We are a start-up flying sensors and small cargo for grid operators. Our first customers are waiting, so we need working aircraft with crews soon. We ask for the design of a heavy-lift quadcopter drone.

1. Volume: 30 aircraft a year. The first five should be flying four months after drawings are released.
2. Build cost: at most €18,000 each at that volume, with at most €15,000 of tooling in total.
3. Take-off mass: at most 25 kg, everything included.
4. Duty: carry a 5 kg payload for two hours on one flight.
5. Payload: our sensors have a stiff base with M4 holes on a 75 mm square. They hang up to 300 mm below it and must not touch level ground, even on landing.
6. On-board supply: 48 V, 4 kW continuous, to suit our existing test gear.
7. Sites have no mains. The aircraft must be ready for another full flight within 10 minutes.
8. Flying size: at most 2.0 x 2.0 m over the turning propellers, and 1.0 m high.
9. Transport: it must go into a van space of 2.4 x 0.8 x 1.0 m without tools.
10. Landing: a level touchdown at 1 m/s and full mass must do no damage.
11. If the main power source fails, the aircraft must still hover for two minutes so that the pilot can land.
12. It must hover without time limit in still air at 35 °C.
13. Heading must come from satellites, because we work beside power lines that disturb compasses.
14. A person beside the aircraft must be able to cut all drives by hand, without relying on software.

# The design

## What 25 kg in the air demands

Hover lift is 25 x 9.81 = 245 N, or 61 N at each of four corners. With a 737 mm propeller disc (0.427 m²) at each corner, the ideal power is 4 x 61.3^1.5 / √(2 x 1.225 x 0.427) = 1.88 kW. At 55 % overall efficiency that is 3.4 kW electrical, inside the 4 kW supply.

Two hours of hover take 6.8 kWh. At 0.6 kg of petrol per kWh that is about 4 kg, so 25 - 5 - 4 leaves 16 kg for the empty aircraft.

## Lift, energy and footprint

| Choice | Option | Result |
|---|---|---|
| Energy | Batteries only | 6.8 kWh at 200 Wh/kg weighs 34 kg: out |
| | **Petrol generator and small battery** | 4 kg of fuel, refilled from a can |
| Rotors | Four single 737 mm propellers | About 2 N m each in hover, above this motor's 1.6 N m rating |
| | Eight in a flat ring | At least 2.5 m square: out |
| | **Four coaxial pairs** | 1,060 + 737 = 1,797 mm across |
| Fuel | Tank inside the body | 5.4 litres in a 62 mm gap needs 295 x 295 mm, which cooling and electronics use |
| | **One tank on each side's legs** | Middle 14 mm from the aircraft's centre, so trim changes little |
| Structure | Carbon sheet and tube | About 16.6 kg empty, but dear |
| | **Phenolic sheet and aluminium** | About 18.4 kg empty, from cheap stock |

The last choice follows the cost aim and the need for early aircraft. It breaks the mass budget, and the verdicts say by how much and what must replace it.

## Driving eight rotors

Each rotor needs about 1.88 kW / 0.65 / 8 = 360 W at the shaft. At 2,500 rpm that is 1.4 N m. The direct-drive motor gives 1.6 N m rated and 2.4 N m peak, so full torque lifts about 1.7 times the hover load. Its shaft runs in two 6801 bearings.

The generator takes 4.7 N m at 9,000 rpm, which is 4.4 kW at the crank and leaves 10 % for losses. A 12-cell, 4.5 Ah battery covers bursts and engine failure: 80 % of 200 Wh at 3.4 kW lasts 2.8 minutes.

## Arms that fold but don't rattle

The arms are 40 x 60 x 1.5 mm tubes between two decks 62 mm apart. Each holds two speed controllers back to back. Front arms fold 51.5° forward and rear arms 43.5° aft. Removable arms would mean unplugging power leads at every trip. Each arm turns on an 8 mm shoulder screw, and a ball-lock pin 80 mm further in locks it.

The rotors turn 34 to 45 times a second in hover. A perforated tube that sways faster than this isn't practical, so the arm is hung to sway slower. Two O-rings of 270 N/mm each hold the lock pin clear of its sleeve. Their stiffness about the pivot is 540,000 x 0.08² = 3,460 N m/rad. With about 0.135 kg m² of arm, that gives 25 Hz, and flex in tube and decks lowers it further.

## Stopping 25 kg on two skids

Each leg slides 16 mm on a 37 N/mm polyurethane spring. At 1 m/s the aircraft brings 12.5 J plus the work of its weight. Four springs absorb that in 13 mm, at 540 N each and about 9 g.

The legs lean 18.5°, so each foot also sees 180 N sideways. At the socket's mouth that makes 180 x 0.355 = 64 N m. The 25 x 1 mm tube (435 mm³) then bears about 155 MPa with the axial load, against 276 MPa yield. At the saddle peg's hole, 41 N m makes about 100 MPa, which the hole's edge can triple, past yield: the leg must be reinforced there. A hollow post above each socket shares the moment between both decks, and a bonded pad doubles the belly there.

## Heat, fuel and leads

Forward speed can't be relied on for cooling. Two 120 mm fans draw air through the belly, past the rectifier and power board, and up through the radiator. A bulkhead, open only at its lead grommets, shields the battery and barometers from the draught.

Each tank feeds a 100 ml header tank through a check valve. The engine hangs on four rubber mounts, and its pressure line has a full loop to take up the shaking.

Arm leads leave through a window between pivot and lock. The front ones lie free as far as the bulkhead, which gives the 30 mm that folding draws out.

The battery sits in the nose to help balance the engine at the tail. Two satellite antennas, 148 mm apart on a mast, give the heading.

## Making thirty a year

| Pieces | Material | Process and what it asks |
|---|---|---|
| Decks, walls, lids, leg pads, antenna bar | Phenolic laminate | Routed: rounded inside corners, reliefs beside tab slots |
| Arm tubes | Aluminium 6061-T6 | Sawn, milled from four sides |
| Legs, mast, payload rails | Aluminium 6061-T6 | Sawn tube, drilled where needed |
| Skids | Aluminium 7075-T6 | Sawn tube |
| Sockets, posts, mast foot and head | Aluminium 6061-T6 | Turned, then drilled or milled |
| Motor mounts, mast collar | Aluminium 6061-T6 | Milled |
| Engine bridge, payload plate | Aluminium 5052-H32 | Laser-cut; the bridge is bent |
| Saddles, skid tees, domes, tip plugs | PA12 | Powder-printed, no tool |
| Arm sleeves | Acetal | Turned |
| Tanks | HDPE | Rotomoulded, one mould for both sides |
| Cover | ASA | Vacuum-formed, routed |
| Skid caps | NBR | Compression-moulded |
| Circuit boards | FR4 | Etched and assembled |

Engine set, motors, propellers, controllers, fans, pumps, battery and avionics are bought.

## Building and opening it

1. Bond pads, spars and cross walls to the belly; add posts, sockets and outer walls.
2. Fit the units, payload mount, legs and skids.
3. Fit power board, avionics and battery, then the top deck with its radiator and fans, and the bay lid.
4. Add the arms, generator set, tanks, nose lid, cover and mast. Propellers come last, then the loop key.

With the cover off, eight screws release the bay lid over coolant pump, rectifier and header bottle. The tanks come off with thumb screws and shut-off couplings.

## Verdicts

| Need | Verdict |
|---|---|
| 1. Volume, first five | Not shown; most pieces need no tool, but delivery times must be asked before release |
| 2. Cost | Not costed; served by phenolic sheet, stock tube, printed nylon and one tank mould, but the carbon that 25 kg asks for is dearer; build and tooling both need quotes |
| 3, 4. 25 kg, 5 kg, two hours | Missed as a set. Within 25 kg, 5 kg of payload leaves 1.6 kg of fuel, about 48 minutes. Two hours leaves 2.6 kg of payload. Before release, sheet and tube must change to carbon 1 mm thick, about 2.1 kg in place of 3.9, and fittings and bought units must lose another 0.6 kg and the mass of the stop's handles and the legs' reinforcement: 16 + 5 + 4 = 25 kg has nothing to spare. Mass and price have to be worked out, and the legs' strength and the arms' twisting modes anew |
| 5. Payload room | Met: holes on a 75 mm square, and about 343 mm against 300 with the springs fully squeezed and the skids bent until the tees touch |
| 6. Supply | Rated 48 V, 4 kW; whether the cooling lets it run so continuously has to be tested |
| 7. Ten-minute turnaround | To be tested; two filler caps, 5.4 litres |
| 8. Flying size | Met: 1,797 x 1,797 x 864 mm, within 2.0 x 2.0 x 1.0 m |
| 9. Transport | Met: 2,038 x 724 x 864 mm, inside 2.4 x 0.8 x 1.0 m, with the blades turned fore and aft; nothing built in holds them there, so four hook-and-loop straps, 500 x 25 mm, come in the box. One goes round each folded arm and the blades above and below it, and comes off before the loop key goes in |
| 10. Landing | Missed at one place by calculation: the springs use 13 of 16 mm and the aluminium legs stay below yield, except at the saddle peg's hole, a weak spot that must be reinforced before release and then tried in a drop at 1 m/s and 25 kg |
| 11. Reserve | By calculation 2.8 minutes from a full pack, but two take 113 Wh, so its charge mustn't fall below 77 %. That bursts and age leave so much isn't shown; the governor's charging has to be worked out for it |
| 12. Hover at 35 °C | To be tested at 25 kg, until all temperatures hold steady |
| 13. Heading | To be tested beside a live line |
| 14. Hand stop | Missed: a two-pole switch opens the battery contactor and cuts ignition, fuel pump and rectifier, but it is on the left side only, and the hand must reach it through a 323 mm gap between turning propellers, which is a weak spot. Before release, each side needs a stiff handle that works the stop from outside the propellers and folds for the van without tools. Its reach must be tried with the propellers still, and then, with the aircraft tied down, that their wash and shaking don't work it |

Three other weak spots remain. The arms' twisting modes are estimated at 72 to 88 Hz, near the blades' 80, and the mast calculates close by; before release the arms' lay-up and the mast's length or diameter must move both clear of the blades' whole range, 68 to 90 Hz, and both need a vibration run on the first aircraft. The motors have only bearing shields and varnish against water; the buyer has yet to say whether they fly in rain, which would ask for sealed ones. And the empty mass is mostly the price of cheap stock: carbon sheet and tube would win back about 1.8 of the 2.4 kg too many.

The model that follows has no handles, carbon, lighter fittings or reinforced legs yet, and the four van straps aren't drawn.

design.py (build123d, millimetres) builds the pieces and their assembly, and ends with product, the parts list, where each made piece names the folder of its shop programs. Its other words: bodies: what moves as one, the first standing still; joins: how the copies of a body hold; joints: a tree, each at 0 in the pose drawn; stops: copies that meet at the end of a range; loops: pins that close a linkage; springs: their two ends; cables: drawn only; order: each copy with the way it comes from, and how far; show: about six seconds of the product at work; carries: the load of its use; yearly: how many are made in a year; spec: the ratings, loads, sizes and flows of such a product; drives: what moves each axis; tools: tool points with their payload; balances: it walks, flies, swims or balances. Part 1 of 4:

FILE: design.py
"""Petrol-electric coaxial multirotor, 25 kg take-off mass. The nose points to -y; +x is its left side."""
from functools import cache
from math import atan, cos, degrees, pi, radians, sin, sqrt, tan

from build123d import *


UP = (Align.CENTER, Align.CENTER, Align.MIN)
DOWN = (Align.CENTER, Align.CENTER, Align.MAX)
X, Y, Z = Vector(1, 0, 0), Vector(0, 1, 0), Vector(0, 0, 1)
CUT = Mode.SUBTRACT
SIDES = (1, -1)
PITCH = {3: 0.5, 4: 0.7, 5: 0.8, 6: 1}
CLEAR = {3: 3.2, 4: 4.3, 5: 5.3, 6: 6.4}
CLINCH_SHANK, CLINCH_HOLE = 4.25, 4.2  # M3 broaching nuts, drawn without the knurl that cuts 0.2 into the laminate
LEAD_IN = 0.4


def both(points):
    """Each point and its twin on the other side."""
    return [(s * x, y) for x, y in points for s in SIDES]


def corners(half_x, half_y, x=0, y=0):
    return [(x + a * half_x, y + b * half_y) for a in SIDES for b in SIDES]


def circle_of(d, count, first=0, x=0, y=0):
    return [(x + d / 2 * cos(radians(first + 360 * k / count)), y + d / 2 * sin(radians(first + 360 * k / count))) for k in range(count)]


# ---- Body: two decks on posts. Spars and cross walls are bonded into the belly; the outer walls are screwed to both decks
PLATE, LID, PANEL = 2, 1.5, 1
Z_MID, BODY_GAP = 453, 62
Z_FLOOR, Z_CEILING = Z_MID - BODY_GAP / 2, Z_MID + BODY_GAP / 2
Z_BELLY, Z_DECK = Z_FLOOR - PLATE, Z_CEILING + PLATE
DECK_HALF = [(140, -494), (147, -484), (149, -382), (238, -333), (259, -305), (256, -279), (215, -213), (215, 96), (224, 114),
             (257, 152), (290, 198), (303, 252), (292, 286), (252, 306), (207, 310), (174, 378), (132, 378), (132, 210)]
DECK_RADIUS = 5
TAB, TAB_HIGH, TAB_LEAD, TAB_RELIEF = 16, 1.8, 0.8, 2.2
SLOT, SLOT_RELIEF, WALL_GAP = (TAB + 0.15, PLATE + 0.3), 1.6, 0.2  # the sheet may be 0.2 over its size
SPAR_X, NOSE_Y, TAIL_Y, SIDE_X, BULKHEAD_Y, FIREWALL_Y = 139, -485, 372, 208, -197, 203
RIB_Y = 104  # it carries the rear payload hangers and stiffens the top deck ahead of the rear arms
INNER_HALF = SPAR_X - PLATE / 2 - WALL_GAP
EAR_WALL_AT, EAR_WALL_ANGLE = (231, 137), 45
WALLS = {  # from, to and the tabs' places along each
    "spar": (NOSE_Y + PLATE / 2 + WALL_GAP, TAIL_Y, (-450, -375, -245, -150, -50, 50, 120, 240, 320)),
    "side": (-190, 112, (-157, -22, 67)),
    "ear": (-31, 31, (0,)),
    "cross": (-INNER_HALF, INNER_HALF, (-100, -28, 28, 100)),
    "nose": (-SPAR_X - 1, SPAR_X + 1, (-88, -29, 29, 88)),
}
WINDOW_HIGH, NOSE_PITCH, NOSE_WINDOW, END_WINDOW = 42, 58.5, 47, 9
WALL_SCREWS, WALL_SCREW_Z = {"side": range(-180, 91, 45), "ear": (-21, 21), "nose": [k * NOSE_PITCH for k in range(-2, 3)]}, 27
WALL_BLOCK, BLOCK_HOLE, BLOCK_THREAD = (6, BODY_GAP - 2 * WALL_SCREW_Z, 11), 8, 5
PANEL_FRONT, PANEL_BACK = NOSE_Y + PLATE / 2 + PANEL + WALL_GAP, -280
SIDE_WINDOW, SIDE_PITCH, SIDE_WINDOW_Y = 36, 48, -375
SPAR_OPENINGS = [(-240, 40), (-160, 50), (-95, 50), (-32, 50), (46, 70), (122, 44), (172, 36), (245, 44), (318, 64)]  # y, length
SPAR_RADIUS = 12  # their corners take the shear of a landing
LEAD_HOLE_Y, LEAD_HOLE_D, HOSE_HOLE_D, GROMMET = -303, 30, 18, (48, 14)
Z_LANE = Z_FLOOR + 14  # the heavy leads leave the nose at this height
BULKHEAD_HOLES = [(0, Z_MID + 2), *both([(106, Z_LANE)])]
LOUVRE, LOUVRE_PITCH = (46, 9), 17
FRONT_SLOTS, REAR_SLOTS = [(148, -312, 80), (167, -313, 66), (186, -314, 46)], [(212, 275, 40), (231, 270, 40)]  # x, y, length
DECK_SLOT_W = 6
POST_D = 6
LID_POSTS = both([(75, -468), (128, -363), (128, -272)])
SPAR_POST_X, PAD_POST_Y = SPAR_X + 6, 135
PAD_POSTS, HATCH_POSTS = corners(SPAR_POST_X, PAD_POST_Y), both([(60, RIB_Y + 6), (85, FIREWALL_Y - 12)])
INNER_POSTS = both([(SPAR_POST_X, y) for y in (-180, -62, 10, 80, 190)] + [(58, BULKHEAD_Y + 6)]) + PAD_POSTS + HATCH_POSTS
BUTTON_Y, BUTTON_BUSH, TOGGLE_Y, TOGGLE_BUSH, SWITCH_DEEP = -150, 7, -40, 6, 17  # on the left wall, between the rotors' discs
BELLY_VENTS = [*[(x, -141, 30, 50) for x in range(-84, 85, 42)], *[(x, -75, 30, 50) for x in range(-84, 1, 42)]]  # x, y, width, length
BELLY_WINDOWS = [(0, -4, 60, 40), *[(s * 170, -4, 32, 130) for s in SIDES], *[(s * 105, 10, 30, 60) for s in SIDES]]
NOSE_HATCH, SERVICE_HATCH = (0, -358, 236, 200), (0, 35, 200, 118)
BAY_HATCH, BAY_LID, HATCH_EAR = (0, 152, 262, 84), (0, 149, 300, 93), 14  # over pump, rectifier and bottle, under the cover
BAY_POSTS = [(x, y) for x, y in INNER_POSTS if y > RIB_Y]

LID_HALF_W, LID_FRONT, LID_BACK = 135, -473, -212
DISPLAY_AT, DISPLAY, DISPLAY_SCREWS, DISPLAY_LEAD_Y = (0, -341), (50, 42, 6), 36, -326
LID_WHIP_AT, BELLY_WHIP_AT, WHIP_THREAD, WHIP_HOLE = (31, -336), (-51, -466), 6.35, 6.5  # SMA bulkheads, 1/4-36

COVER, COVER_HIGH, COVER_CORNER, COVER_DRAFT, COVER_RADIUS = (372, 396), 21, 14, 4, 4
COVER_SHEET, COVER_WALL, COVER_GAP = 2, 1.7, 0.7
COVER_POSTS = both([(168, y) for y in (-180, 0, 180)])

# ---- Cooling. The fans draw air in through the belly, past rectifier and power board, and blow it out upward through the radiator
FAN, FAN_HIGH, FAN_HOLES, FAN_BORE, FAN_Y = 120, 25, 105, 114, -97
FANS = both([(FAN / 2, FAN_Y)])
FAN_SCREWS = [p for x, y in FANS for p in corners(FAN_HOLES / 2, FAN_HOLES / 2, x, y)]
SHROUD_HIGH, SHROUD_WALL, RADIATOR, RADIATOR_PORT_X, RADIATOR_BARB = 7.5, 1.5, (268, 120, 27), 122, 14
GUARD_WIRE, GUARD_RINGS = 1.5, range(7, 57, 7)
PUMP_X, PUMP_Y, PUMP_SCREWS, HOSE_Z, BARB_REACH = 104, 150, 32, 468, 38
COOLANT_BARB, COOLANT_HOSE, BOTTLE_D, BOTTLE_HIGH = 8, 14, 52, 82

# ---- Arms. Their own frame: origin on the rotor axis at half height, +x outward
ROTOR_XY, FRONT_ANGLE, REAR_ANGLE = 530, 38.5, 46.5
ARM_W, ARM_H, ARM_WALL, ARM_RADIUS = 40, 60, 1.5, 2
ARM_ROOT, ARM_TIP, PIVOT_X, LOCK_X = -466, 26, -370, -450
SIDE_HOLE_D, SIDE_HOLES, ROOT_WINDOW, ROOT_WINDOW_X = 42, (-48, -194, -258, -322), (72, 40), -404
TOP_SLOT, TOP_SLOTS = (38, 22), range(-322, -60, 64)
BOTTOM_SLOTS = TOP_SLOTS[-2:]  # beside the three inner side holes the lower wall is whole, against twist
GRILLE, GRILLE_SLOTS = (4, 26), range(-143, -97, 9)
ESC, ESC_X, ESC_SCREW_X, ESC_SCREW_Z = (68, 14, 36), -124, -152, 12
PIN_D, PIN_BORE = 7.95, 8.05  # 8 mm pins; pressing a sleeve in takes half of its play
SLEEVE_D, SLEEVE_PRESS, SLEEVE_FLANGE, SLEEVE_LONG = 16, 0.05, (19, 1), BODY_GAP - 0.5  # its length, not the tube's height, sets the arm's float
SLEEVE_WAIST, SLEEVE_LAND, SLEEVE_TAPER = 13, 7, 4
LOCK_BORE, CUSHION, CUSHION_GROOVE, CUSHION_AT = 8.8, (8, 2), (11.3, 2.7), 4  # two O-rings 8 x 2, squeezed 16 %, hold the lock pin clear of its sleeve
EYELET_D, EYELET_FLANGE = 10, (17, 2)
PIN_GRIP = BODY_GAP + 2 * (PLATE + EYELET_FLANGE[1])
SPREAD_STOP_X, FOLD_STOP_X, OVERSWING = -458, 30, 0.4  # the spread stop stands this angle beyond the locked place, so that it doesn't bridge the O-rings
PIVOT_THREAD, PIVOT_HEAD = 11, (13, 3)
KNOB_D, KNOB_HIGH, PIN_NOSE, PARK_X, PARK_GAP = 22, 14, 8, -62, 0.8
MOUNT_FLANGE, MOUNT_SPIGOT, MOUNT_DEEP, MOUNT_RADIUS, MOUNT_SCREW_Z = (50, 40, 2), 36, 10, 4, 24
MOUNT_BORE, MOUNT_COUNTERBORE, PHASE_X, PHASE_HOLE = 20, (7.5, 7), -17.5, 10
PLUG_LONG, PLUG_PLAY, PLUG_WALL, PLUG_SCREW_X, LAMP_D = 18, 0.6, 1.5, 19, 12
INSERT_D, INSERT_LONG = 4, 4

# ---- Rotors: 8110 class outrunner, z = 0 on its base
MOTOR_D, MOTOR_HIGH, MOTOR_CIRCLE, MOTOR_SHAFT, MOTOR_SLOTS, MOTOR_POLES = 89, 35, 30, 12, 36, 42
MOTOR_BEARING, MOTOR_BEARING_Z = (12, 21, 5), (3, 15)  # 6801
MOTOR_Z = ARM_H / 2 + MOUNT_FLANGE[2]
PROP_D, PROP_CIRCLE, PROP_PILOT, HUB_D, HUB_HIGH, PROP_WASHER = 737, 23, 10, 41, 12, (33, 2)  # 29 x 9.5 inch
PROP_Z = MOTOR_Z + MOTOR_HIGH + HUB_HIGH / 2
BLADE = [  # radius, chord, leading edge ahead of the axis, twist, rise, thickness
    (14, 24, 12, 8, 0, 9), (32, 26, 12, 18, 0, 8), (58, 45, 19, 23, 0, 7), (90, 63, 27, 21, 0, 7), (130, 67, 30, 16, 0, 7),
    (180, 60, 29, 12, 0, 6), (240, 48, 25, 9, 0, 5), (300, 35, 19, 7, 0, 3.5), (345, 24, 13, 6, -1, 2.2), (PROP_D / 2, 15, 8, 6, -2, 1.2)]

# ---- Landing gear. A leg's own frame: origin on the skid's axis, z up the leg, +x outward
TRACK, LEG_Y, LEG_LEAN = 624, 114, 18.5
LEG_D, SKID_D, TUBE_WALL, LEG_LONG, SKID_LONG = 25, 16, 1, 385, 520
CAP_D, CAP_LONG, CAP_BORE, CAP_DEEP, CAP_COLLAR, CAP_GROOVE = 28, 36, SKID_D - 0.3, 28, (25, 11), (23, 4)
SKID_Z = CAP_D / 2
Z_PAD, PAD_D, PAD_TAIL = Z_BELLY - PLATE, 48, (126, 150, 60)  # a second layer above each socket, which runs in under the spar: from x, to x, length
LEG_TOP = (Z_PAD - SKID_Z) / cos(radians(LEG_LEAN))
SOCKET_X = TRACK / 2 - LEG_TOP * sin(radians(LEG_LEAN))
SOCKET_D, SOCKET_FLANGE, SOCKET_SEAT, SOCKET_LONG, SOCKET_BORE, LEG_BOLT_AT = 30, 46, 14, 58, 22, 40
SOCKET_SHIFT, SOCKET_PATTERN, SOCKET_THREAD = 1.5, corners(9, 16.5), 7
SOCKET_SCREWS = [(x + SOCKET_SHIFT, y) for x, y in SOCKET_PATTERN]
LEG_POST_D, LEG_POST_TOP, LEG_POST_FLANGE, LEG_POST_ROOT, LEG_POST_BORE, LEG_POST_THREAD = 20, 14, (45, 4), 2, (16, 42), 10
LEG_FOOT = LEG_TOP - SOCKET_SEAT - LEG_LONG
TEE_HIGH, TEE_LONG, TEE_SLEEVE, BOND = 48, 44, 21, 0.1
LEG_STROKE, LEG_PLAY, SPIGOT_BORE, SPIGOT_TOP, SPRING_PILOT, TEE_DRAIN = 16, 0.25, 17.5, 77, (4.5, 4), 4
LEG_SPRING, SPRING_PRELOAD, LEG_PIN, LEG_PIN_LONG, LEG_PIN_Z = (14, 5, 50), 1.5, 4, 26, 67  # outside, bore and free length; its preload bears the empty aircraft
TEE_FLOOR = LEG_FOOT - LEG_STROKE
SPRING_TOP = TEE_FLOOR + LEG_SPRING[2] - SPRING_PRELOAD

# ---- Tanks, 3.3 litres each, filled to 2.7
TANK_D, TANK_WALL, TANK_REAR, TANK_STEP, TANK_FRONT, DOME_Y, DOME_FLAT, DOME_VENTS = 104, 3, 198, -172, -222, -183, 22, 8
TANK_UP_LEG, TANK_OFF_LEG = 239, 78
NECK_Y, NECK_D, NECK_TOP, NECK_OPENING, FILLER_D, FILLER_HIGH = 176, 60, 61, 50, 70, 11
NECK_PITCH, RIDGE_HIGH, RIDGE_ROOT, RIDGE_CREST, RIDGE_START, FILLER_PLAY = 4, 1.5, 2.6, 0.8, -6, 0.2  # one turn of moulded thread
CLAMP_SCREWS, CLAMP_HIGH, CLAMP_HALF, CLAMP_BACK, CLAMP_EAR, EAR_HIGH, CLAMP_BORE = 19, 26, 27, 15.5, 9, 16, LEG_D + 0.1
SADDLE_PEG, SADDLE_HOLE = 5, 5.5
CLAMP_SLIDE = 0.5  # the front screws stand in short slots: their two inserts may be 1.5 nearer or further apart
SLIDE_SCREWS, SLIDE, SLIDE_HALF, SLIDE_WASHER, TANK_SWELL = 23, 6, 36, 1, 2  # the rear screws stand in slots, ahead of their middle: a tank may be 4 short or 8 long
TANK_INSERT, TANK_INSERT_THREAD, OUTLET_INSERT, OUTLET_THREAD, OUTLET_Y = (8, 13), 12.5, (16, 8), 10, 166  # in blind, moulded pockets
OUTLET_HIGH, OUTLET_TAIL, COUPLING_AT, COUPLING_REACH, FUEL_BARB, FUEL_HOSE = 12, 18, 9, 16, 4, 7
GAUGE_RISE, GAUGE_BOSS, GAUGE_HEAD, GAUGE_PROBE, GAUGE_PLUG = 60, (22, 2), (17, 7), (8, 100), (7, 6)  # midway, where pitch doesn't change its reading
VENT_VALVE = (16, 9)

# ---- Mast
MAST_Y, MAST_LONG, FOOT_FLANGE, FOOT_CIRCLE, FOOT_HIGH, FOOT_SLIT = -222, 342, (44, 5), 37, 64, (2, 30)
COLLAR_D, COLLAR_BORE, COLLAR_HIGH, COLLAR_LUG, COLLAR_SCREW_Y, COLLAR_SCREWS = 40, SOCKET_D + 0.05, 26, (9, 15, 27), -22, (-9, 0, 9)
LATCH_Z = FOOT_HIGH - COLLAR_HIGH / 2
MAST_POST_D, MAST_POST_FLANGE, MAST_POST_BORE, MAST_POST_PORT = 22, 4, (18, 48), 12
HEAD_FLANGE, HEAD_SPIGOT, HEAD_BORE, HEAD_CIRCLE, HEAD_THREAD, STANDOFF = (26, 4), 12, 9, 16, 7, 25
Z_BAR = Z_DECK + FOOT_FLANGE[1] + MAST_LONG + HEAD_FLANGE[1]
ANTENNAS, ANTENNA_D, ANTENNA_HIGH, ANTENNA_SCREWS, BAR_W, BAR_TONGUE = both([(74, 30)]), 70, 12, 24, 24, 60

# ---- Generator set. Its own frame: origin on the crank axis, between the cylinders
ENGINE_AT = Vector(0, 318, 455)
BORE, THROW, ROD_LONG, CYLINDER_Y, CRANK_D, CRANK_PIN, WRIST_PIN = 38, 15.5, 56, 8, 15, 12, 10
MAIN_BEARING, MAIN_BEARING_Y, CASE_END = (15, 32, 9), 22, 44  # 6002
LUGS, LUG_Z, JACKET_PORT_X, SPARK_X = corners(26, 20), 34, 84, 119
THROTTLE_Z, THROTTLE_SWING, LEVER, SERVO_X, LINK_Y, LINK_THICK, LINK_SHOULDER, LINK_EYE = -55, 75, 14, 36, 27.5, 1.5, 4, 4.1
SERVO, SERVO_SCREWS, SERVO_DROP, BRACKET_THICK, BRACKET_SCREWS = (20, 40), (10, 48), 10, 3, 28  # standard servo
ISOLATOR, ISOLATOR_STUD, ISOLATOR_X, ISOLATOR_Y, POST_WASHER = (20, 30), 18, 162, 42, 1.6
ISOLATORS = corners(ISOLATOR_X, ISOLATOR_Y, 0, ENGINE_AT.Y)
BRIDGE_THICK, BRIDGE_RISE, BRIDGE_CROWN, BRIDGE_FOOT, BRIDGE_ARM, BRIDGE_RADIUS = 4, 12, 48, 145, 24, 6
Z_BRIDGE = Z_DECK + ISOLATOR[1]
IGNITION, IGNITION_Y, IGNITION_SCREWS, IGNITION_HOLE = (50, 34, 8), 50, 36, 3.4
COIL, COIL_DOWN_SLOPE, COIL_SCREWS, BRIDGE_WEB = (50, 40, 16), 26, 30, 104
HANGER_D, HANGER_LONG = 10, Z_BRIDGE + BRIDGE_RISE - ENGINE_AT.Z - LUG_Z
DUCT, DUCT_AT, INJECTOR_AT, CRANK_SENSOR_AT = (26, 8, 46), Vector(-30, -42, -62), Vector(-26, 0, -58), Vector(0, 38, 28)

# ---- Electrics and payload
BOARD_POST, BOARD_RADIUS = 8, 3
POWER_BOARD, POWER_Y, POWER_HOLES = (110, 120, 2), 33, corners(49, 54)
MOTOR_SOCKETS, XT60_SIGNAL = (-30, -10, 10, 30), 12.7
XT60 = (15.5, 8.3, 7.2, 16.35, 2.7)  # AMASS socket: width, height, pin pitch, pins behind the mouth, their holes
QS10, QS10_DEEP, PLUG_BACK = (34, 17, 16), 12, 12  # width, height, pole pitch
KEY_Y, Z_KEY, KEY_SOCKET_DEEP, KEY_SCREWS = -90, Z_FLOOR + 19, 22, 46
CONTACTOR, CONTACTOR_X, CONTACTOR_SCREWS = (44, 50, 24), 62, 32
TERMINAL, TERMINAL_PIN, TERMINAL_PRESS, TERMINAL_X, TERMINAL_Y = (13, 13, 9), 1.5, 0.08, 11, 51
LUG_THICK, BATTERY_BARREL, GENERATOR_BARREL, LUG_REACH = 1.5, 8.5, 6.8, 25
RING_LUG_THICK, RING_LUG_BARREL, RING_LUG_REACH, RING_LUG_TURN = 0.8, 3.5, 19, -45
TERMINALS = corners(TERMINAL_X, TERMINAL_Y)
TERMINAL_PINS = [(2.54 * a, 2.54 * b) for a in range(-2, 3) for b in range(-2, 3)]
POWER_PLUGS = {"upper throttles": (-37, -48), "5 V A": (-25, -48), "5 V B": (25, -48), "lower throttles": (37, -48), "governor": (-28, 48), "payload": (30, 50)}
Z_POWER = Z_FLOOR + BOARD_POST + POWER_BOARD[2]
GOVERNOR, GOVERNOR_Y, GOVERNOR_HOLES, GOVERNOR_SPACER = (96, 72, 1.6), 148, corners(43, 31), 6
GOVERNOR_FRONT = {"fan 2": -32, "supply": -14, "battery": 4, "stop": 16, "fan 1": 30}
GOVERNOR_LEFT = {"left gauge": -22, "coolant pump": -13, "fuel pump": -1, "servo": 15}
GOVERNOR_RIGHT = {"right gauge": -22, "coolant sensor": -12, "rectifier": 1, "ignition": 14}
SUPPLY_PEG = (3, 4.6)  # the hole for the Micro-Fit supply socket's peg: diameter, and distance behind its mouth
SERVO_PLUG_DEEP = 3  # the servo's lead ends this far inside its JST XH socket
SHELF_SLOT = (65, GOVERNOR_Y, 16, 50)
RECTIFIER, RECTIFIER_Y, RECTIFIER_SCREWS, FIN, FIN_PITCH, FINS = (86, 22, 52), 181, 76, (1.5, 32, 32), 5, 15
FIN_Y, FIN_WINDOW = RECTIFIER_Y - (RECTIFIER[1] + FIN[1]) / 2, (72, 28)
PHASE_PLUG, PHASE_PLUG_X, PHASE_PITCH, PHASE_SOCKET_DROP = (26, 11, 14), -20, 8, 4
FUEL_PUMP, FUEL_PUMP_AT, FUEL_PUMP_SCREWS, FUEL_PUMP_LUG, FUEL_LEAD_HOLE, FUEL_LEAD_HOLE_D = (36, 60, 26), (60, 160), 72, 2, (26, 120), 10
PUMP_PORT, FUEL_PORT_DROP, ENGINE_PORT = (-11, 40), 18, Vector(0, -21, -64)
UNION_THREAD, UNION_DEEP, UNION_LONG, PRESSURE_HOSE, LOOP_RADIUS = 8, 7, 18, 6.4, 42  # M8 x 1; the hose may be bent to 38
HEADER_D, HEADER_LONG, HEADER_Y, HEADER_SCREWS, HEADER_AXIS = 40, 100, 45, 50, 25
HEADER_INLET, HEADER_OUTLET, HEADER_BLEED = (60, 15), (15, 50), (22, 7.5)  # reach from its middle, and drop under the belly
PACK, CRADLE_Y, CRADLE_FLOOR, STRAP_X, STRAP = (138, 94, 44), -404, 4, 36, (25, 1.2)
CRADLE_SCREWS = corners(77, 44)
FUSE, FUSE_X, FUSE_Y, FUSE_SCREWS = (42, 14, 18), 109, -333, 30
TRAY, TRAY_Y, DAMPER, DAMPERS = (112, 66), -310, (14, 10), corners(50, 27)
AUTOPILOT, AUTOPILOT_SCREWS = (94, 44, 28), 76
RADIO_X, RADIO_Y, RADIO_SCREWS = 50, -240, 32
RAIL_D, RAIL_X, RAIL_DROP, RAIL_FRONT, RAIL_LONG, HANGER_Y = 12, 77.5, 40, -290, 410, (-186, RIB_Y + 6)  # 12 mm rails, 155 apart
HANGER_THICK, HANGER_SCREWS, CARRIER_DROP, PAYLOAD_PLATE, PAYLOAD_Y, CARRIER_Y = 6, 16, 16, (184, 130), -45, 55
EYE_D, EYE_THREAD, PAYLOAD_HOLES = RAIL_D + 0.1, 7, corners(37.5, 37.5)
Z_RAIL = Z_BELLY - RAIL_DROP
Z_PAYLOAD = Z_RAIL - CARRIER_DROP - PLATE

# ---- Where the limbs stand
ARM_NAMES = ("front left", "front right", "rear left", "rear right")
ARM_HEADINGS = (-FRONT_ANGLE, 180 + FRONT_ANGLE, REAR_ANGLE, 180 - REAR_ANGLE)
ARM_FOLDS = (FRONT_ANGLE - 90, 90 - FRONT_ANGLE, 90 - REAR_ANGLE, REAR_ANGLE - 90)
ARM_INNER = tuple(1 if fold > 0 else -1 for fold in ARM_FOLDS)
UPPER_CLOCKWISE = (True, False, False, True)
ROTOR_TURNS = (-2, 1, 2, -2, 0, -4, 0, 3)
ARMS = [Pos(sx * ROTOR_XY, sy * ROTOR_XY, Z_MID) * Rot(0, 0, heading) for (sx, sy), heading in zip(((1, -1), (-1, -1), (1, 1), (-1, 1)), ARM_HEADINGS)]
LEGS = [Pos(s * TRACK / 2, y, SKID_Z) * Rot(0, 0, 90 - 90 * s) * Rot(0, -LEG_LEAN, 0) for s in SIDES for y in (-LEG_Y, LEG_Y)]
TANK_X, _, TANK_Z = (LEGS[0] * Pos(TANK_OFF_LEG, 0, TANK_UP_LEG)).position


def plan(place):
    return place.position.X, place.position.Y


PIVOTS = [plan(arm * Pos(PIVOT_X, 0)) for arm in ARMS]
LOCKS = [plan(arm * Pos(LOCK_X, 0)) for arm in ARMS]
ARM_SWINGS = [(-inner * OVERSWING, fold) for fold, inner in zip(ARM_FOLDS, ARM_INNER)]
STOP_POSTS = [plan(arm * Pos(PIVOT_X, 0) * Rot(0, 0, turn) * Pos(x, inner * (ARM_W + POST_D) / 2)) for arm, swing, inner in zip(ARMS, ARM_SWINGS, ARM_INNER)
              for turn, x in zip(swing, (SPREAD_STOP_X - PIVOT_X, FOLD_STOP_X))]
# Here a lock pin bears on its folded arm's grommet, and holds the arm against the stop
PARKS = [plan(arm * Pos(PIVOT_X, 0) * Rot(0, 0, fold) * Pos(PARK_X, inner * ((ARM_W + PIN_BORE) / 2 + PARK_GAP))) for arm, fold, inner in zip(ARMS, ARM_FOLDS, ARM_INNER)]
DECK_POSTS = STOP_POSTS + INNER_POSTS
WALL_PLACES = {  # x, y, heading
    "spar": [(s * SPAR_X, 0, 90) for s in SIDES],
    "side": [(s * SIDE_X, 0, 90) for s in SIDES],
    "ear": [(s * EAR_WALL_AT[0], EAR_WALL_AT[1], s * EAR_WALL_ANGLE) for s in SIDES],
    "cross": [(0, y, 0) for y in (BULKHEAD_Y, RIB_Y, FIREWALL_Y)],
    "nose": [(0, NOSE_Y, 0)],
}


def wall_blocks(level):
    """The blocks behind the outer walls, next to one deck: origin on the wall's back, z inward."""
    places = []
    for kind, screws in WALL_SCREWS.items():
        for x, y, heading in WALL_PLACES[kind]:
            middle = Plane(Pos(x, y, Z_MID + level * WALL_SCREW_Z) * Rot(0, 0, heading))
            inward = middle.y_dir * (-1 if middle.y_dir.dot(middle.origin) > 0 else 1)
            places += [Plane(middle.origin + middle.x_dir * along + inward * PLATE / 2, middle.x_dir, inward).location for along in screws]
    return places


def pair(pitch, x=0, y=0):
    return [(x + s * pitch / 2, y) for s in SIDES]


def shifted(points, y):
    return [(a, b + y) for a, b in points]


LEG_SCREWS = [(s * (SOCKET_X + x), y + b) for s in SIDES for b in (-LEG_Y, LEG_Y) for x, y in SOCKET_SCREWS]
LEG_POSTS = corners(SOCKET_X + SOCKET_SHIFT, LEG_Y)
HANGERS = both([(RAIL_X, y) for y in HANGER_Y])
CARRIERS = corners(RAIL_X, CARRIER_Y, 0, PAYLOAD_Y)
HANGER_HOLES = [p for x, y in HANGERS for p in pair(HANGER_SCREWS, x, y)]
CARRIER_HOLES = [p for x, y in CARRIERS for p in pair(HANGER_SCREWS, x, y)]
BLOCKS = wall_blocks(-1) + wall_blocks(1)
BLOCK_HOLES = [plan(at * Pos(0, 0, BLOCK_HOLE)) for at in wall_blocks(1)]
UNIT_HOLES = [p for s in SIDES for p in pair(PUMP_SCREWS, s * PUMP_X, PUMP_Y) + pair(RADIO_SCREWS, s * RADIO_X, RADIO_Y)] + pair(RECTIFIER_SCREWS, 0, RECTIFIER_Y)
UNIT_HOLES += [(FUSE_X, FUSE_Y + s * FUSE_SCREWS / 2) for s in SIDES] + pair(CONTACTOR_SCREWS, CONTACTOR_X, KEY_Y + QS10[2] / 2)
FUEL_PUMP_HOLES = [(FUEL_PUMP_AT[0], FUEL_PUMP_AT[1] + s * FUEL_PUMP_SCREWS / 2) for s in SIDES]
HEADER_HOLES = pair(HEADER_SCREWS, 0, HEADER_Y)
FOOT_HOLES = circle_of(FOOT_CIRCLE, 4, 45, 0, MAST_Y)
ANTENNA_HOLES = [p for x, y in ANTENNAS for p in pair(ANTENNA_SCREWS, x, y)]


# ======== Features that recur

def aim(at, way):
    return Plane(origin=at, z_dir=way).location


def peg(d, at, way, length, mode=Mode.ADD):
    """A cylinder from a point along a direction."""
    with Locations(aim(at, way)):
        Cylinder(d / 2, length, align=UP, mode=mode)


def drilled(d, at, way, depth):
    """A blind hole that ends in the drill's point."""
    peg(d, at, way, depth, CUT)
    with Locations(aim(Vector(at) + Vector(way) * depth, way)):
        Cone(d / 2, 0, 0.3 * d, align=UP, mode=CUT)


def tapped(d, at, way, depth):
    """A blind thread, with its core drilled three pitches deeper."""
    peg(d, at, way, depth, CUT)
    drilled(d - PITCH[d], at, way, depth + 3 * PITCH[d])


def block(size, at=(0, 0, 0), radius=0, mode=Mode.ADD):
    """A box that stands on a point, with round upright corners."""
    with BuildSketch(Plane(origin=at)) as base:
        RectangleRounded(size[0], size[1], radius) if radius else Rectangle(size[0], size[1])
    extrude(base.sketch, size[2], mode=mode)


def turned(profile, axis=Axis.Z, mode=Mode.ADD):
    """A body of revolution from (radius, length) corners, about Z or Y."""
    with BuildSketch(Plane.XZ if axis == Axis.Z else Plane.XY) as half:
        Polygon(*profile, align=None)
    revolve(half.sketch, axis, mode=mode)


def holes(d, points):
    with Locations(*points):
        Circle(d / 2, mode=CUT)


def windows(rows, radius=6):
    for x, y, width, length in rows:
        with Locations((x, y)):
            RectangleRounded(width, length, radius, mode=CUT)


def hex_socket(across, top, depth):
    with BuildSketch(Plane.XY.offset(top)) as key:
        RegularPolygon(across / 2, 6, major_radius=False)
    extrude(key.sketch, -depth, mode=CUT)


def flutes(d, count, flute, z, high):
    with Locations((0, 0, z)), PolarLocations(d / 2 + flute / 4, count):
        Cylinder(flute / 2, high, align=UP, mode=CUT)


# ======== Body

def tab_slot():
    """Its ends are flat for the tab to bear on; the cutter's reliefs lie beside them."""
    with BuildSketch() as slot:
        Rectangle(*SLOT)
        with Locations(*corners((SLOT[0] - SLOT_RELIEF) / 2, SLOT[1] / 2)):
            Circle(SLOT_RELIEF / 2)
    return slot.sketch


def ear_slots(rows):
    for x, y, length in rows:
        with Locations(*both([(x, y)])):
            SlotOverall(length, DECK_SLOT_W, rotation=90, mode=CUT)


def deck_sketch():
    """What both decks share: outline, tab slots, the front ears' slots, post, pivot and pin holes."""
    slot = tab_slot()
    with BuildSketch() as deck:
        Polygon(*DECK_HALF, *[(-x, y) for x, y in reversed(DECK_HALF)], align=None)
        fillet(deck.vertices(), DECK_RADIUS)
        with Locations(*[Pos(x, y) * Rot(0, 0, heading) * Pos(tab, 0) for kind, places in WALL_PLACES.items() for x, y, heading in places for tab in WALLS[kind][2]]):
            add(slot, mode=CUT)
        ear_slots(FRONT_SLOTS)
        holes(CLEAR[3], DECK_POSTS + LID_POSTS + BLOCK_HOLES)
        holes(EYELET_D + BOND, PIVOTS + LOCKS)
        holes(PIN_BORE + 0.05, PARKS)
        holes(CLEAR[6], ISOLATORS)
    return deck.sketch


def make_bottom_deck():
    shared = deck_sketch()
    with BuildPart() as part:
        with BuildSketch():
            add(shared)
            windows(BELLY_VENTS + BELLY_WINDOWS + [(0, FIN_Y - 2, *FIN_WINDOW)])
            windows([(PHASE_PLUG_X, RECTIFIER_Y, PHASE_PLUG[0] + 1, PHASE_PLUG[1] + 1)], 2)
            holes(CLEAR[3], UNIT_HOLES + HEADER_HOLES + HANGER_HOLES + shifted(POWER_HOLES, POWER_Y) + shifted(DAMPERS, TRAY_Y))
            holes(CLEAR[4], LEG_SCREWS)
            holes(CLEAR[5], [(0, MAST_Y)])
            holes(CLINCH_HOLE, shifted(CRADLE_SCREWS, CRADLE_Y) + FUEL_PUMP_HOLES)
            holes(WHIP_HOLE, [BELLY_WHIP_AT])
            holes(FUEL_LEAD_HOLE_D, [FUEL_LEAD_HOLE])
        extrude(amount=PLATE)
    return part.part


def bay_hatch():
    """An ear is left round each post that stands on its rim."""
    x, y, width, length = BAY_HATCH
    with BuildSketch() as hatch:
        with Locations((x, y)):
            Rectangle(width, length)
        holes(HATCH_EAR, HATCH_POSTS)
        fillet(hatch.vertices().filter_by(lambda v: abs(abs(v.Y - y) - length / 2) < 0.01), 4)
    return hatch.sketch


def make_top_deck():
    shared, hatch = deck_sketch(), bay_hatch()
    with BuildPart() as part:
        with BuildSketch():
            add(shared)
            windows([NOSE_HATCH, SERVICE_HATCH], 12)
            add(hatch, mode=CUT)
            ear_slots(REAR_SLOTS)
            holes(FAN_BORE, FANS)
            holes(14, [(0, MAST_Y)])  # antenna leads
            holes(CLEAR[3], FOOT_HOLES)
            holes(CLEAR[4], FAN_SCREWS + COVER_POSTS)
            holes(CLEAR[5], LEG_POSTS)
        extrude(amount=PLATE)
    return part.part


def make_bay_lid():
    """It carries the governor. With its eight screws out, pump, rectifier and bottle lift straight out of their bay."""
    with BuildPart() as part:
        with BuildSketch():
            with Locations(BAY_LID[:2]):
                RectangleRounded(*BAY_LID[2:], DECK_RADIUS)
            windows([(0, GOVERNOR_Y, 70, 50), *[(s * SHELF_SLOT[0], *SHELF_SLOT[1:]) for s in SIDES]])
            holes(BOTTLE_D + 2, [(-PUMP_X, PUMP_Y)])
            holes(CLEAR[3], BAY_POSTS)
            holes(CLINCH_HOLE, shifted(GOVERNOR_HOLES, GOVERNOR_Y))
        extrude(amount=PLATE)
    return part.part


def make_leg_pad():
    """Origin under the leg's post. It doubles the belly from the socket to beyond the spar; the same piece, turned over, fits all four legs."""
    post_x, (inner, outer, long) = SOCKET_X + SOCKET_SHIFT, PAD_TAIL
    with BuildPart() as part:
        with BuildSketch() as pad:
            Polygon((inner - post_x, -long / 2), (outer - post_x, -long / 2), (PAD_D / 2, 2 - PAD_D / 2), (PAD_D / 2, PAD_D / 2 - 2), (outer - post_x, long / 2),
                    (inner - post_x, long / 2), align=None)
            fillet(pad.vertices().group_by(Axis.X)[-1], PAD_D / 2)
            fillet(pad.vertices().group_by(Axis.X)[0], 10)
            holes(CLEAR[4], SOCKET_PATTERN)
            holes(CLEAR[3], [(SPAR_POST_X - post_x, PAD_POST_Y - LEG_Y)])
        extrude(amount=PLATE / 2, both=True)
    return part.part


def wall(kind, openings=(), radius=6, bores=(), panes=()):
    """A wall with chamfered tabs above and below, each between two cutter reliefs. Openings: place along it, length, height, and height over its middle."""
    start, end, tabs = WALLS[kind]
    with BuildPart() as part:
        with BuildSketch() as side:
            with Locations(((start + end) / 2, 0)):
                Rectangle(end - start, BODY_GAP)
            with Locations(*[(tab, 0) for tab in tabs]):
                Rectangle(TAB, BODY_GAP + 2 * TAB_HIGH)
            chamfer(side.vertices().filter_by(lambda v: abs(v.Y) > BODY_GAP / 2 + 1), TAB_LEAD)
            holes(TAB_RELIEF, [p for tab in tabs for p in corners((TAB + TAB_RELIEF) / 2, BODY_GAP / 2, tab)])
            windows([(along, up, length, high) for along, length, high, up in openings], radius)
            windows([(along, 0, length, WINDOW_HIGH) for along, length in panes], 3)
            for d, along, up in [*bores, *[(CLEAR[3], along, s * WALL_SCREW_Z) for along in WALL_SCREWS.get(kind, ()) for s in SIDES]]:
                holes(d, [(along, up)])
        extrude(amount=PLATE / 2, both=True)
    return part.part


def make_spar():
    nose = [(SIDE_WINDOW_Y + k * SIDE_PITCH, SIDE_WINDOW) for k in (-1.5, -0.5, 0.5, 1.5)]
    return wall("spar", [(y, length, WINDOW_HIGH + 2, 0) for y, length in SPAR_OPENINGS], SPAR_RADIUS, panes=nose)


def make_side_wall():
    return wall("side")


def make_switch_wall():
    key_screws = [(CLEAR[3], y, Z_KEY - Z_MID) for y, _ in pair(KEY_SCREWS, KEY_Y)]
    return wall("side", [(KEY_Y, QS10[0] + 1.2, QS10[1] + 1.2, Z_KEY - Z_MID)], 1.2, [(BUTTON_BUSH + 0.2, BUTTON_Y, 0), (TOGGLE_BUSH + 0.2, TOGGLE_Y, 0), *key_screws])


def make_ear_wall():
    return wall("ear", [(0, *LOUVRE, k * LOUVRE_PITCH) for k in (-1, 0, 1)], 3)


HOSE_HOLES = [(HOSE_HOLE_D, s * PUMP_X, HOSE_Z - Z_MID) for s in SIDES]


def make_bulkhead():  # it shuts the battery and the barometers off from the fans' draught
    return wall("cross", [(x, *GROMMET, z - Z_MID) for x, z in BULKHEAD_HOLES], 4)


def make_cross_rib():
    return wall("cross", [(0, 64, 38, 0), *[(s * 64, 36, 34, 0) for s in SIDES]], 6, HOSE_HOLES)


def make_firewall():
    return wall("cross", [(s * 67, 16, 9, 22) for s in SIDES], 4, HOSE_HOLES)


def oblong_grommet(size, radius, panel):
    """z = 0 in the middle of the panel."""
    with BuildPart() as part:
        for over, low, thick in ((4, -panel / 2 - 1, 1), (0, -panel / 2, panel), (4, panel / 2, 1), (-4, -5, 10)):
            with BuildSketch(Plane.XY.offset(low)) as layer:
                if 2 * radius < size[1]:
                    RectangleRounded(size[0] + over, size[1] + over, radius + over / 2)
                else:
                    SlotOverall(size[0] + over, size[1] + over)
            extrude(layer.sketch, thick, mode=CUT if over < 0 else Mode.ADD)
    return part.part


def make_bulkhead_grommet():
    return oblong_grommet(GROMMET, 4, PLATE)


def make_nose_frame():
    panes = [(k * NOSE_PITCH, NOSE_WINDOW, WINDOW_HIGH, 0) for k in (-1.5, -0.5, 0.5, 1.5)]
    return wall("nose", panes + [(s * (2.5 * NOSE_PITCH - (NOSE_WINDOW - END_WINDOW) / 2), END_WINDOW, WINDOW_HIGH, 0) for s in SIDES], 2)


def make_nose_panel():
    """Bonded behind the frame, between its blocks."""
    with BuildPart() as part:
        Box(2 * INNER_HALF, BODY_GAP - 2 * WALL_BLOCK[1] - WALL_GAP, PANEL)
    return part.part


def make_side_panel():
    """Bonded behind the spar."""
    with BuildPart() as part:
        with BuildSketch():
            with Locations(((PANEL_FRONT + PANEL_BACK) / 2, 0)):
                Rectangle(PANEL_BACK - PANEL_FRONT, BODY_GAP - 2 * WALL_GAP)
            holes(LEAD_HOLE_D, [(LEAD_HOLE_Y, 0)])
        extrude(amount=PANEL / 2, both=True)
    return part.part


def make_wall_block():
    with BuildPart() as part:
        block(WALL_BLOCK)
        peg(3, (0, 0, 0), Z, BLOCK_THREAD, CUT)
        peg(3, (0, -WALL_BLOCK[1] / 2, BLOCK_HOLE), Y, WALL_BLOCK[1], CUT)
    return part.part


def post(d, length, thread, depth):
    """A round standoff with a thread in each end and two spanner flats."""
    with BuildPart() as part:
        Cylinder(d / 2, length, align=UP)
        chamfer(part.edges().filter_by(GeomType.CIRCLE), 0.3)
        with Locations(*[(s * (d - 0.5), 0, length / 2) for s in SIDES]):
            Box(d, d, min(8, length / 2), mode=CUT)
        peg(thread, (0, 0, 0), Z, depth, CUT)
        peg(thread, (0, 0, length), -Z, depth, CUT)
    return part.part


POSTS = {  # diameter, length, thread, its depth
    "Deck post": (POST_D, BODY_GAP, 3, 8),
    "Engine post": (12, BODY_GAP, 6, ISOLATOR_STUD),
    "Cover post": (8, round(COVER_GAP + COVER_HIGH - COVER_WALL), 4, 10),
    "Board post": (POST_D, BOARD_POST, 3, BOARD_POST / 2),
}
LEG_POST_PROFILE = [(LEG_POST_TOP / 2, BODY_GAP), (LEG_POST_D / 2, LEG_POST_BORE[1] + 2), (LEG_POST_D / 2, LEG_POST_FLANGE[1] + LEG_POST_ROOT),
                    (LEG_POST_D / 2 + LEG_POST_ROOT, LEG_POST_FLANGE[1]), (LEG_POST_FLANGE[0] / 2, LEG_POST_FLANGE[1])]


def make_leg_post():
    """Screwed to a leg's socket through the belly, it hands the leg's moment to both decks."""
    with BuildPart() as part:
        turned([(0, 0), (0, BODY_GAP), *LEG_POST_PROFILE, (LEG_POST_FLANGE[0] / 2, 0)])
        drilled(LEG_POST_BORE[0], (0, 0, 0), Z, LEG_POST_BORE[1])
        tapped(5, (0, 0, BODY_GAP), -Z, LEG_POST_THREAD)
        for x, y in SOCKET_PATTERN:
            peg(CLEAR[4], (x, y, 0), Z, LEG_POST_FLANGE[1], CUT)
    return part.part


def make_mast_post():
    """It carries the mast's foot down to the belly; the antenna leads leave by its port."""
    with BuildPart() as part:
        peg(MAST_POST_D, (0, 0, 0), Z, BODY_GAP)
        peg(FOOT_FLANGE[0], (0, 0, BODY_GAP), -Z, MAST_POST_FLANGE)
        drilled(MAST_POST_BORE[0], (0, 0, BODY_GAP), -Z, MAST_POST_BORE[1])
        peg(5, (0, 0, 0), Z, BODY_GAP, CUT)
        peg(MAST_POST_PORT, (0, 0, BODY_GAP / 2), -Y, MAST_POST_D, CUT)
        for x, y in circle_of(FOOT_CIRCLE, 4, 45):
            peg(CLEAR[3], (x, y, BODY_GAP), -Z, MAST_POST_FLANGE, CUT)
    return part.part


def make_nose_lid():
    with BuildPart() as part:
        with BuildSketch() as lid:
            with Locations((0, (LID_FRONT + LID_BACK) / 2)):
                Rectangle(2 * LID_HALF_W, LID_BACK - LID_FRONT)
            with Locations((0, MAST_Y + 10)):
                SlotCenterToCenter(20, FOOT_FLANGE[0] + 2, rotation=90, mode=CUT)
            fillet(lid.vertices().filter_by(lambda v: abs(v.Y - LID_BACK) < 0.01 or abs(v.Y - LID_FRONT) < 0.01), 4)
            holes(CLEAR[3], LID_POSTS + pair(DISPLAY_SCREWS, *DISPLAY_AT))
            holes(WHIP_HOLE, [LID_WHIP_AT, (0, DISPLAY_LEAD_Y)])
        extrude(amount=LID)
    return part.part


def cover_form(inset):
    """The cover's outer form, or with an inset the room under it."""
    with BuildPart() as form:
        with BuildSketch() as rim:
            Rectangle(COVER[0] - 2 * inset, COVER[1] - 2 * inset)
            chamfer(rim.vertices(), COVER_CORNER - 0.6 * inset)
            fillet(rim.vertices(), 8 - inset)
        extrude(amount=COVER_HIGH - inset, taper=COVER_DRAFT)
        fillet(form.edges().group_by(Axis.Z)[-1], COVER_RADIUS - inset)
    return form.part


COVER_WINDOW = (2 * FAN + 4, FAN + 4)


def make_cover():
    outer, room = cover_form(0), cover_form(COVER_WALL)
    with BuildPart() as part:
        add(outer)
        add(room, mode=CUT)
        block((*COVER_WINDOW, COVER_HIGH), (0, FAN_Y, 1), 7, CUT)
        with Locations(*COVER_POSTS):
            Cylinder(2.5, COVER_HIGH, align=UP, mode=CUT)
    return part.part


def make_fan_shroud():
    """A plate with a collar for each fan and a pillar for each screw."""
    screws = shifted(FAN_SCREWS, -FAN_Y)
    with BuildPart() as part:
        block((2 * FAN, FAN, SHROUD_WALL), radius=5)
        with BuildSketch():
            with Locations(*pair(FAN)):
                Circle(FAN_BORE / 2 + SHROUD_WALL)
            with Locations(*screws):
                Circle(4.5)
        extrude(amount=SHROUD_HIGH)
        for d, points in ((FAN_BORE, pair(FAN)), (4.5, screws)):
            with Locations(*points):
                Cylinder(d / 2, SHROUD_HIGH, align=UP, mode=CUT)
    return part.part


# ======== Arms

ARM_INSIDE = (ARM_W - 2 * ARM_WALL, ARM_H - 2 * ARM_WALL)

def make_arm_tube():
    with BuildPart() as part:
        with BuildSketch(Plane.YZ.offset(ARM_ROOT)):
            RectangleRounded(ARM_W, ARM_H, ARM_RADIUS)
            RectangleRounded(*ARM_INSIDE, ARM_RADIUS - ARM_WALL, mode=CUT)
        extrude(amount=ARM_TIP - ARM_ROOT)
        with BuildSketch(Plane.XZ):
            with Locations(*[(x, 0) for x in SIDE_HOLES]):
                Circle(SIDE_HOLE_D / 2)
            with Locations((ROOT_WINDOW_X, 0)):
                SlotOverall(*ROOT_WINDOW)
            with Locations(*[(x, 0) for x in GRILLE_SLOTS]):
                SlotOverall(GRILLE[1], GRILLE[0], rotation=90)
            with Locations((PLUG_SCREW_X, 0), *[(ESC_SCREW_X, s * ESC_SCREW_Z) for s in SIDES]):
                Circle(CLEAR[3] / 2)
            with Locations(*[(0, s * MOUNT_SCREW_Z) for s in SIDES]):
                Circle(CLEAR[4] / 2)
        extrude(amount=ARM_W, both=True, mode=CUT)
        for way, slots in ((1, TOP_SLOTS), (-1, BOTTOM_SLOTS)):
            with BuildSketch():
                with Locations(*[(x, 0) for x in slots]):
                    SlotOverall(*TOP_SLOT)
            extrude(amount=way * ARM_H, mode=CUT)
        with BuildSketch():
            with Locations((PIVOT_X, 0), (LOCK_X, 0)):
                Circle(SLEEVE_D / 2)
            RectangleRounded(MOUNT_SPIGOT, ARM_INSIDE[0], MOUNT_RADIUS)
            with Locations((PHASE_X, 0)):
                Circle(PHASE_HOLE / 2 + 1)
        extrude(amount=ARM_H, both=True, mode=CUT)
    return part.part


def make_arm_grommet():
    return oblong_grommet(ROOT_WINDOW, ROOT_WINDOW[1] / 2, ARM_WALL)


SLEEVE_SEAT = (SLEEVE_D + SLEEVE_PRESS) / 2
SLEEVE_PROFILE = [(SLEEVE_SEAT - LEAD_IN, SLEEVE_LONG), (SLEEVE_SEAT, SLEEVE_LONG - LEAD_IN), (SLEEVE_SEAT, SLEEVE_FLANGE[1]), (SLEEVE_FLANGE[0] / 2, SLEEVE_FLANGE[1])]
WAIST_PROFILE = [(SLEEVE_SEAT, SLEEVE_LONG - SLEEVE_LAND), (SLEEVE_WAIST / 2, SLEEVE_LONG - SLEEVE_LAND - SLEEVE_TAPER), (SLEEVE_WAIST / 2, SLEEVE_LAND + SLEEVE_TAPER),
                 (SLEEVE_SEAT, SLEEVE_LAND)]
SLEEVE_Z, CUSHIONS_Z = -ARM_H / 2 - SLEEVE_FLANGE[1], (CUSHION_AT, SLEEVE_LONG - CUSHION_AT)


def sleeve(bore, grooves=()):
    """It is pressed through both walls from below, up to its flange."""
    r, (groove, wide) = bore / 2, CUSHION_GROOVE
    with BuildPart() as part:
        turned([*SLEEVE_PROFILE[:2], *WAIST_PROFILE, *SLEEVE_PROFILE[2:], (SLEEVE_FLANGE[0] / 2, 0), (r + LEAD_IN, 0), (r, LEAD_IN), (r, SLEEVE_LONG - LEAD_IN),
                (r + LEAD_IN, SLEEVE_LONG)])
        for z in grooves:
            peg(groove, (0, 0, z - wide / 2), Z, wide, CUT)
    return part.part


def make_crush_sleeve():
    """The arm's bearing."""
    return sleeve(PIN_BORE)


def make_lock_sleeve():
    """No tube with these holes can be made to sway faster than the rotors turn (34 to 45 a second in a hover), so the arm is hung to sway slower:
    its O-rings, 270 N/mm each, put that at about 20 Hz, damp it as the rotors run up, and leave the pin no play to hammer in."""
    return sleeve(LOCK_BORE, CUSHIONS_Z)


def make_lock_cushion():
    bore, cord = CUSHION
    with BuildPart() as part:
        Torus((bore + cord) / 2, cord / 2)
    return part.part


def make_lock_pin():  # its two balls, which spring out under the lower eyelet until the button is pressed, are drawn pressed in
    """z = 0 under its head."""
    r, tip, rim = PIN_D / 2, -PIN_GRIP - PIN_NOSE, KNOB_D / 2
    with BuildPart() as part:
        turned([(0, tip), (r - 1, tip), (r, tip + 2), (r, 0), (5.5, 0), (5.5, KNOB_HIGH - 10), (rim, KNOB_HIGH - 4), (rim, KNOB_HIGH - 2), (rim - 1.5, KNOB_HIGH - 1),
                (4, KNOB_HIGH - 1), (4, KNOB_HIGH), (0, KNOB_HIGH)])
    return part.part


MOUNT_SPIGOT_SIZE = (MOUNT_SPIGOT - 0.2, ARM_INSIDE[0] - 0.3)
MOTOR_HOLES = circle_of(MOTOR_CIRCLE, 4, 45)


def make_motor_mount():
    """z = 0 on the tube. The motor is screwed on first; the spigot then drops into the tube's window. The motor's lead passes
    straight down from its base into the arm, 20 inside the bell's rim."""
    with BuildPart() as part:
        block(MOUNT_FLANGE, radius=6)
        block((*MOUNT_SPIGOT_SIZE, MOUNT_DEEP), (0, 0, -MOUNT_DEEP), MOUNT_RADIUS)
        chamfer(part.edges().group_by(Axis.Z)[0], LEAD_IN)
        peg(MOUNT_BORE, (0, 0, -MOUNT_DEEP), Z, 20, CUT)
        peg(PHASE_HOLE, (PHASE_X, 0, -MOUNT_DEEP), Z, 20, CUT)
        for x, y in MOTOR_HOLES:
            peg(CLEAR[4], (x, y, -MOUNT_DEEP), Z, 20, CUT)
            peg(MOUNT_COUNTERBORE[0], (x, y, -MOUNT_DEEP), Z, MOUNT_COUNTERBORE[1], CUT)
        peg(4, (0, -ARM_W / 2, MOUNT_SCREW_Z - ARM_H / 2), Y, ARM_W, CUT)
    return part.part


def make_tip_plug():
    width, high = ARM_INSIDE[0] - PLUG_PLAY, ARM_INSIDE[1] - PLUG_PLAY
    with BuildPart() as part:
        with BuildSketch(Plane.YZ.offset(ARM_TIP)):
            RectangleRounded(ARM_W, ARM_H, ARM_RADIUS)
        extrude(amount=PLUG_LONG)
        fillet(part.edges().group_by(Axis.X)[-1], 1.9)
        with BuildSketch(Plane.YZ.offset(ARM_TIP)):
            RectangleRounded(width, high, 1.5)
        extrude(amount=-6)
        chamfer(part.edges().group_by(Axis.X)[0], 0.8)
        with BuildSketch(Plane.YZ.offset(ARM_TIP + PLUG_LONG - 2)):  # hollow from behind
            RectangleRounded(width - 2 * PLUG_WALL, high - 2 * PLUG_WALL, 2)
        extrude(amount=-30, mode=CUT)
        with BuildSketch(Plane.YZ.offset(ARM_TIP)):
            with Locations(*pair(width - 7)):
                RectangleRounded(7, 12, 1.5)
        extrude(amount=-13)
        peg(LAMP_D + 4, (ARM_TIP + PLUG_LONG - 1, 0, 0), -X, 9)
        peg(LAMP_D + 4 * BOND, (ARM_TIP + PLUG_LONG, 0, 0), -X, 40, CUT)
        for s in SIDES:
            peg(INSERT_D, (PLUG_SCREW_X, s * width / 2, 0), -s * Y, INSERT_LONG + 2, CUT)
    return part.part


def make_lamp():
    with BuildPart() as part:
        turned([(0, -12), (LAMP_D / 2, -12), (LAMP_D / 2, 0), (7.5, 0), (7.5, 1), (6, 3), (3, 4.2), (0, 4.5)])
    return part.part


def make_speed_controller():
    """Its finned base, y = 0, lies behind the arm's grille."""
    with BuildPart() as part:
        with Locations((ESC_X, 0, 0)):
            Box(*ESC, align=(Align.CENTER, Align.MAX, Align.CENTER))
        fillet(part.edges().filter_by(Axis.Y), 2)
        with Locations(*[(x, 0, 0) for x in GRILLE_SLOTS]):
            Box(3, 6, ESC[2], mode=CUT)
        for s in SIDES:
            peg(3, (ESC_SCREW_X, 0, s * ESC_SCREW_Z), -Y, 6, CUT)
    return part.part


def make_motor_base():
    with BuildPart() as part:
        turned([(10.5, 0), (24, 0), (24, 5), (13, 5), (13, 20), (10.5, 20), (10.5, 15), (9.5, 15), (9.5, 8), (10.5, 8)])
        turned([(27, 8), (29, 8), (29, 17), (27, 17)])
        with Locations((0, 0, 9)), PolarLocations(20, 6):
            Box(15.5, 3, 7, align=UP)
        for x, y in MOTOR_HOLES:
            peg(4, (x, y, 0), Z, 5, CUT)
    return part.part


def make_motor_stator():
    with BuildPart() as part:
        with BuildSketch(Plane.XY.offset(7)):
            Circle(31)
            with PolarLocations(35.2, MOTOR_SLOTS):
                Rectangle(10, 4.6)
            Circle(29, mode=CUT)
        extrude(amount=12)
    return part.part


def make_motor_bell():
    rim, shaft = MOTOR_D / 2, MOTOR_SHAFT / 2 - 0.01
    with BuildPart() as part:
        turned([(0, 0.8), (7.4, 0.8), (7.4, 2.95), (shaft, 2.95), (shaft, 20.05), (7.4, 20.05), (7.4, 21.5), (16, 21.5), (20, 23), (rim - 2, 20.5), (rim - 2, 6),
                (rim, 6), (rim, 21.5), (rim - 1.5, 23), (18, 26), (16.5, MOTOR_HIGH), (PROP_PILOT / 2 - 0.02, MOTOR_HIGH), (PROP_PILOT / 2 - 0.02, MOTOR_HIGH + 4),
                (0, MOTOR_HIGH + 4)])
        with BuildSketch(Plane.XY.offset(20)):
            Circle(rim - 4)
            Circle(21, mode=CUT)
            with PolarLocations(30, 6):
                Rectangle(30, 7, mode=CUT)
        extrude(amount=10, mode=CUT)
        with BuildSketch(Plane.XY.offset(7)):
            with PolarLocations(rim - 2.7, MOTOR_POLES):
                Rectangle(1.8, 5)
        extrude(amount=12)
        for x, y in circle_of(PROP_CIRCLE, 4, 45):
            peg(3, (x, y, MOTOR_HIGH), -Z, 8, CUT)
    return part.part


def aerofoil(radius, chord, lead, twist, rise, thick):
    """A cambered section across the blade, leading edge toward +x."""
    def point(along, side):
        half = thick * 1.3 * sqrt(along) * (1 - along)
        x, z = lead - along * chord, 0.16 * chord * along * (1 - along) - 0.03 * chord + side * half
        return Vector(x, radius, z).rotate(Axis.Y, -twist) + Z * rise
    stations = (0.03, 0.15, 0.4, 0.7)
    outline = [point(1, 0) + Z * 0.2, *[point(a, 1) for a in reversed(stations)], point(0, 0), *[point(a, -1) for a in stations], point(1, 0) - Z * 0.2]
    return Face(Wire([Edge.make_spline(outline, parameters=list(range(len(outline)))), Edge.make_line(outline[-1], outline[0])]))


@cache
def make_clockwise_propeller():
    sections = [aerofoil(*row) for row in BLADE]
    with BuildPart() as part:
        blade = loft(sections)
        add(blade.rotate(Axis.Z, 180))
        turned([(0, -HUB_HIGH / 2), (HUB_D / 2 - 1.5, -HUB_HIGH / 2), (HUB_D / 2, 1.5 - HUB_HIGH / 2), (HUB_D / 2, HUB_HIGH / 2 - 1.5),
                (HUB_D / 2 - 1.5, HUB_HIGH / 2), (0, HUB_HIGH / 2)])
        for s in SIDES:
            peg(HUB_D - 4, Z * s * HUB_HIGH / 2, Z * s, 5, CUT)
        Cylinder(PROP_PILOT / 2, 20, mode=CUT)
        with PolarLocations(PROP_CIRCLE / 2, 4, 45):
            Cylinder(CLEAR[3] / 2, 20, mode=CUT)
    return part.part


def make_counter_propeller():
    with BuildPart() as part:
        add(mirror(make_clockwise_propeller(), Plane.YZ, mode=Mode.PRIVATE))
    return part.part


def make_propeller_washer():
    with BuildPart() as part:
        with BuildSketch():
            Circle(PROP_WASHER[0] / 2)
            holes(PROP_PILOT, [(0, 0)])
            holes(CLEAR[3], circle_of(PROP_CIRCLE, 4, 45))
        extrude(amount=PROP_WASHER[1])
    return part.part


# ======== Landing gear and tanks

def tube(d, length, *cross_holes):
    with BuildPart() as part:
        with BuildSketch():
            Circle(d / 2)
            Circle(d / 2 - TUBE_WALL, mode=CUT)
        extrude(amount=length)
        for cross_hole in cross_holes:
            peg(*cross_hole, CUT)
    return part.part


LEG_BOLT_Z, LEG_PEG_Z = LEG_TOP - LEG_BOLT_AT - LEG_FOOT, TANK_UP_LEG - LEG_FOOT


def make_leg():
    return tube(LEG_D, LEG_LONG, (CLEAR[4], (0, -LEG_D, LEG_BOLT_Z), Y, 2 * LEG_D), (SADDLE_HOLE, (0, 0, LEG_PEG_Z), X, LEG_D),
                (LEG_PIN, (-LEG_D, 0, LEG_PIN_Z - LEG_FOOT), X, 2 * LEG_D))


def make_skid():
    return tube(SKID_D, SKID_LONG)


SOCKET_FIT = LEG_D + 0.15


def make_leg_socket():
    """z = 0 where the leg's axis meets the deck; the flange is cut to the leg's lean."""
    deck = Plane(Rot(0, LEG_LEAN, 0))
    with BuildPart() as part:
        turned([(SOCKET_BORE / 2, 9), (SOCKET_FLANGE / 2, 9), (SOCKET_FLANGE / 2, -SOCKET_SEAT), (SOCKET_D / 2, -SOCKET_SEAT), (SOCKET_D / 2, LEAD_IN - SOCKET_LONG),
                (SOCKET_D / 2 - LEAD_IN, -SOCKET_LONG), (SOCKET_FIT / 2 + LEAD_IN, -SOCKET_LONG), (SOCKET_FIT / 2, LEAD_IN - SOCKET_LONG),
                (SOCKET_FIT / 2, -SOCKET_SEAT), (SOCKET_BORE / 2, -SOCKET_SEAT)])
        split(bisect_by=deck, keep=Keep.BOTTOM)
        for x, y in SOCKET_SCREWS:
            tapped(4, deck.from_local_coords((x, y, 0)), -deck.z_dir, SOCKET_THREAD)
        peg(CLEAR[4], (0, -SOCKET_D, -LEG_BOLT_AT), Y, 2 * SOCKET_D, CUT)
    return part.part
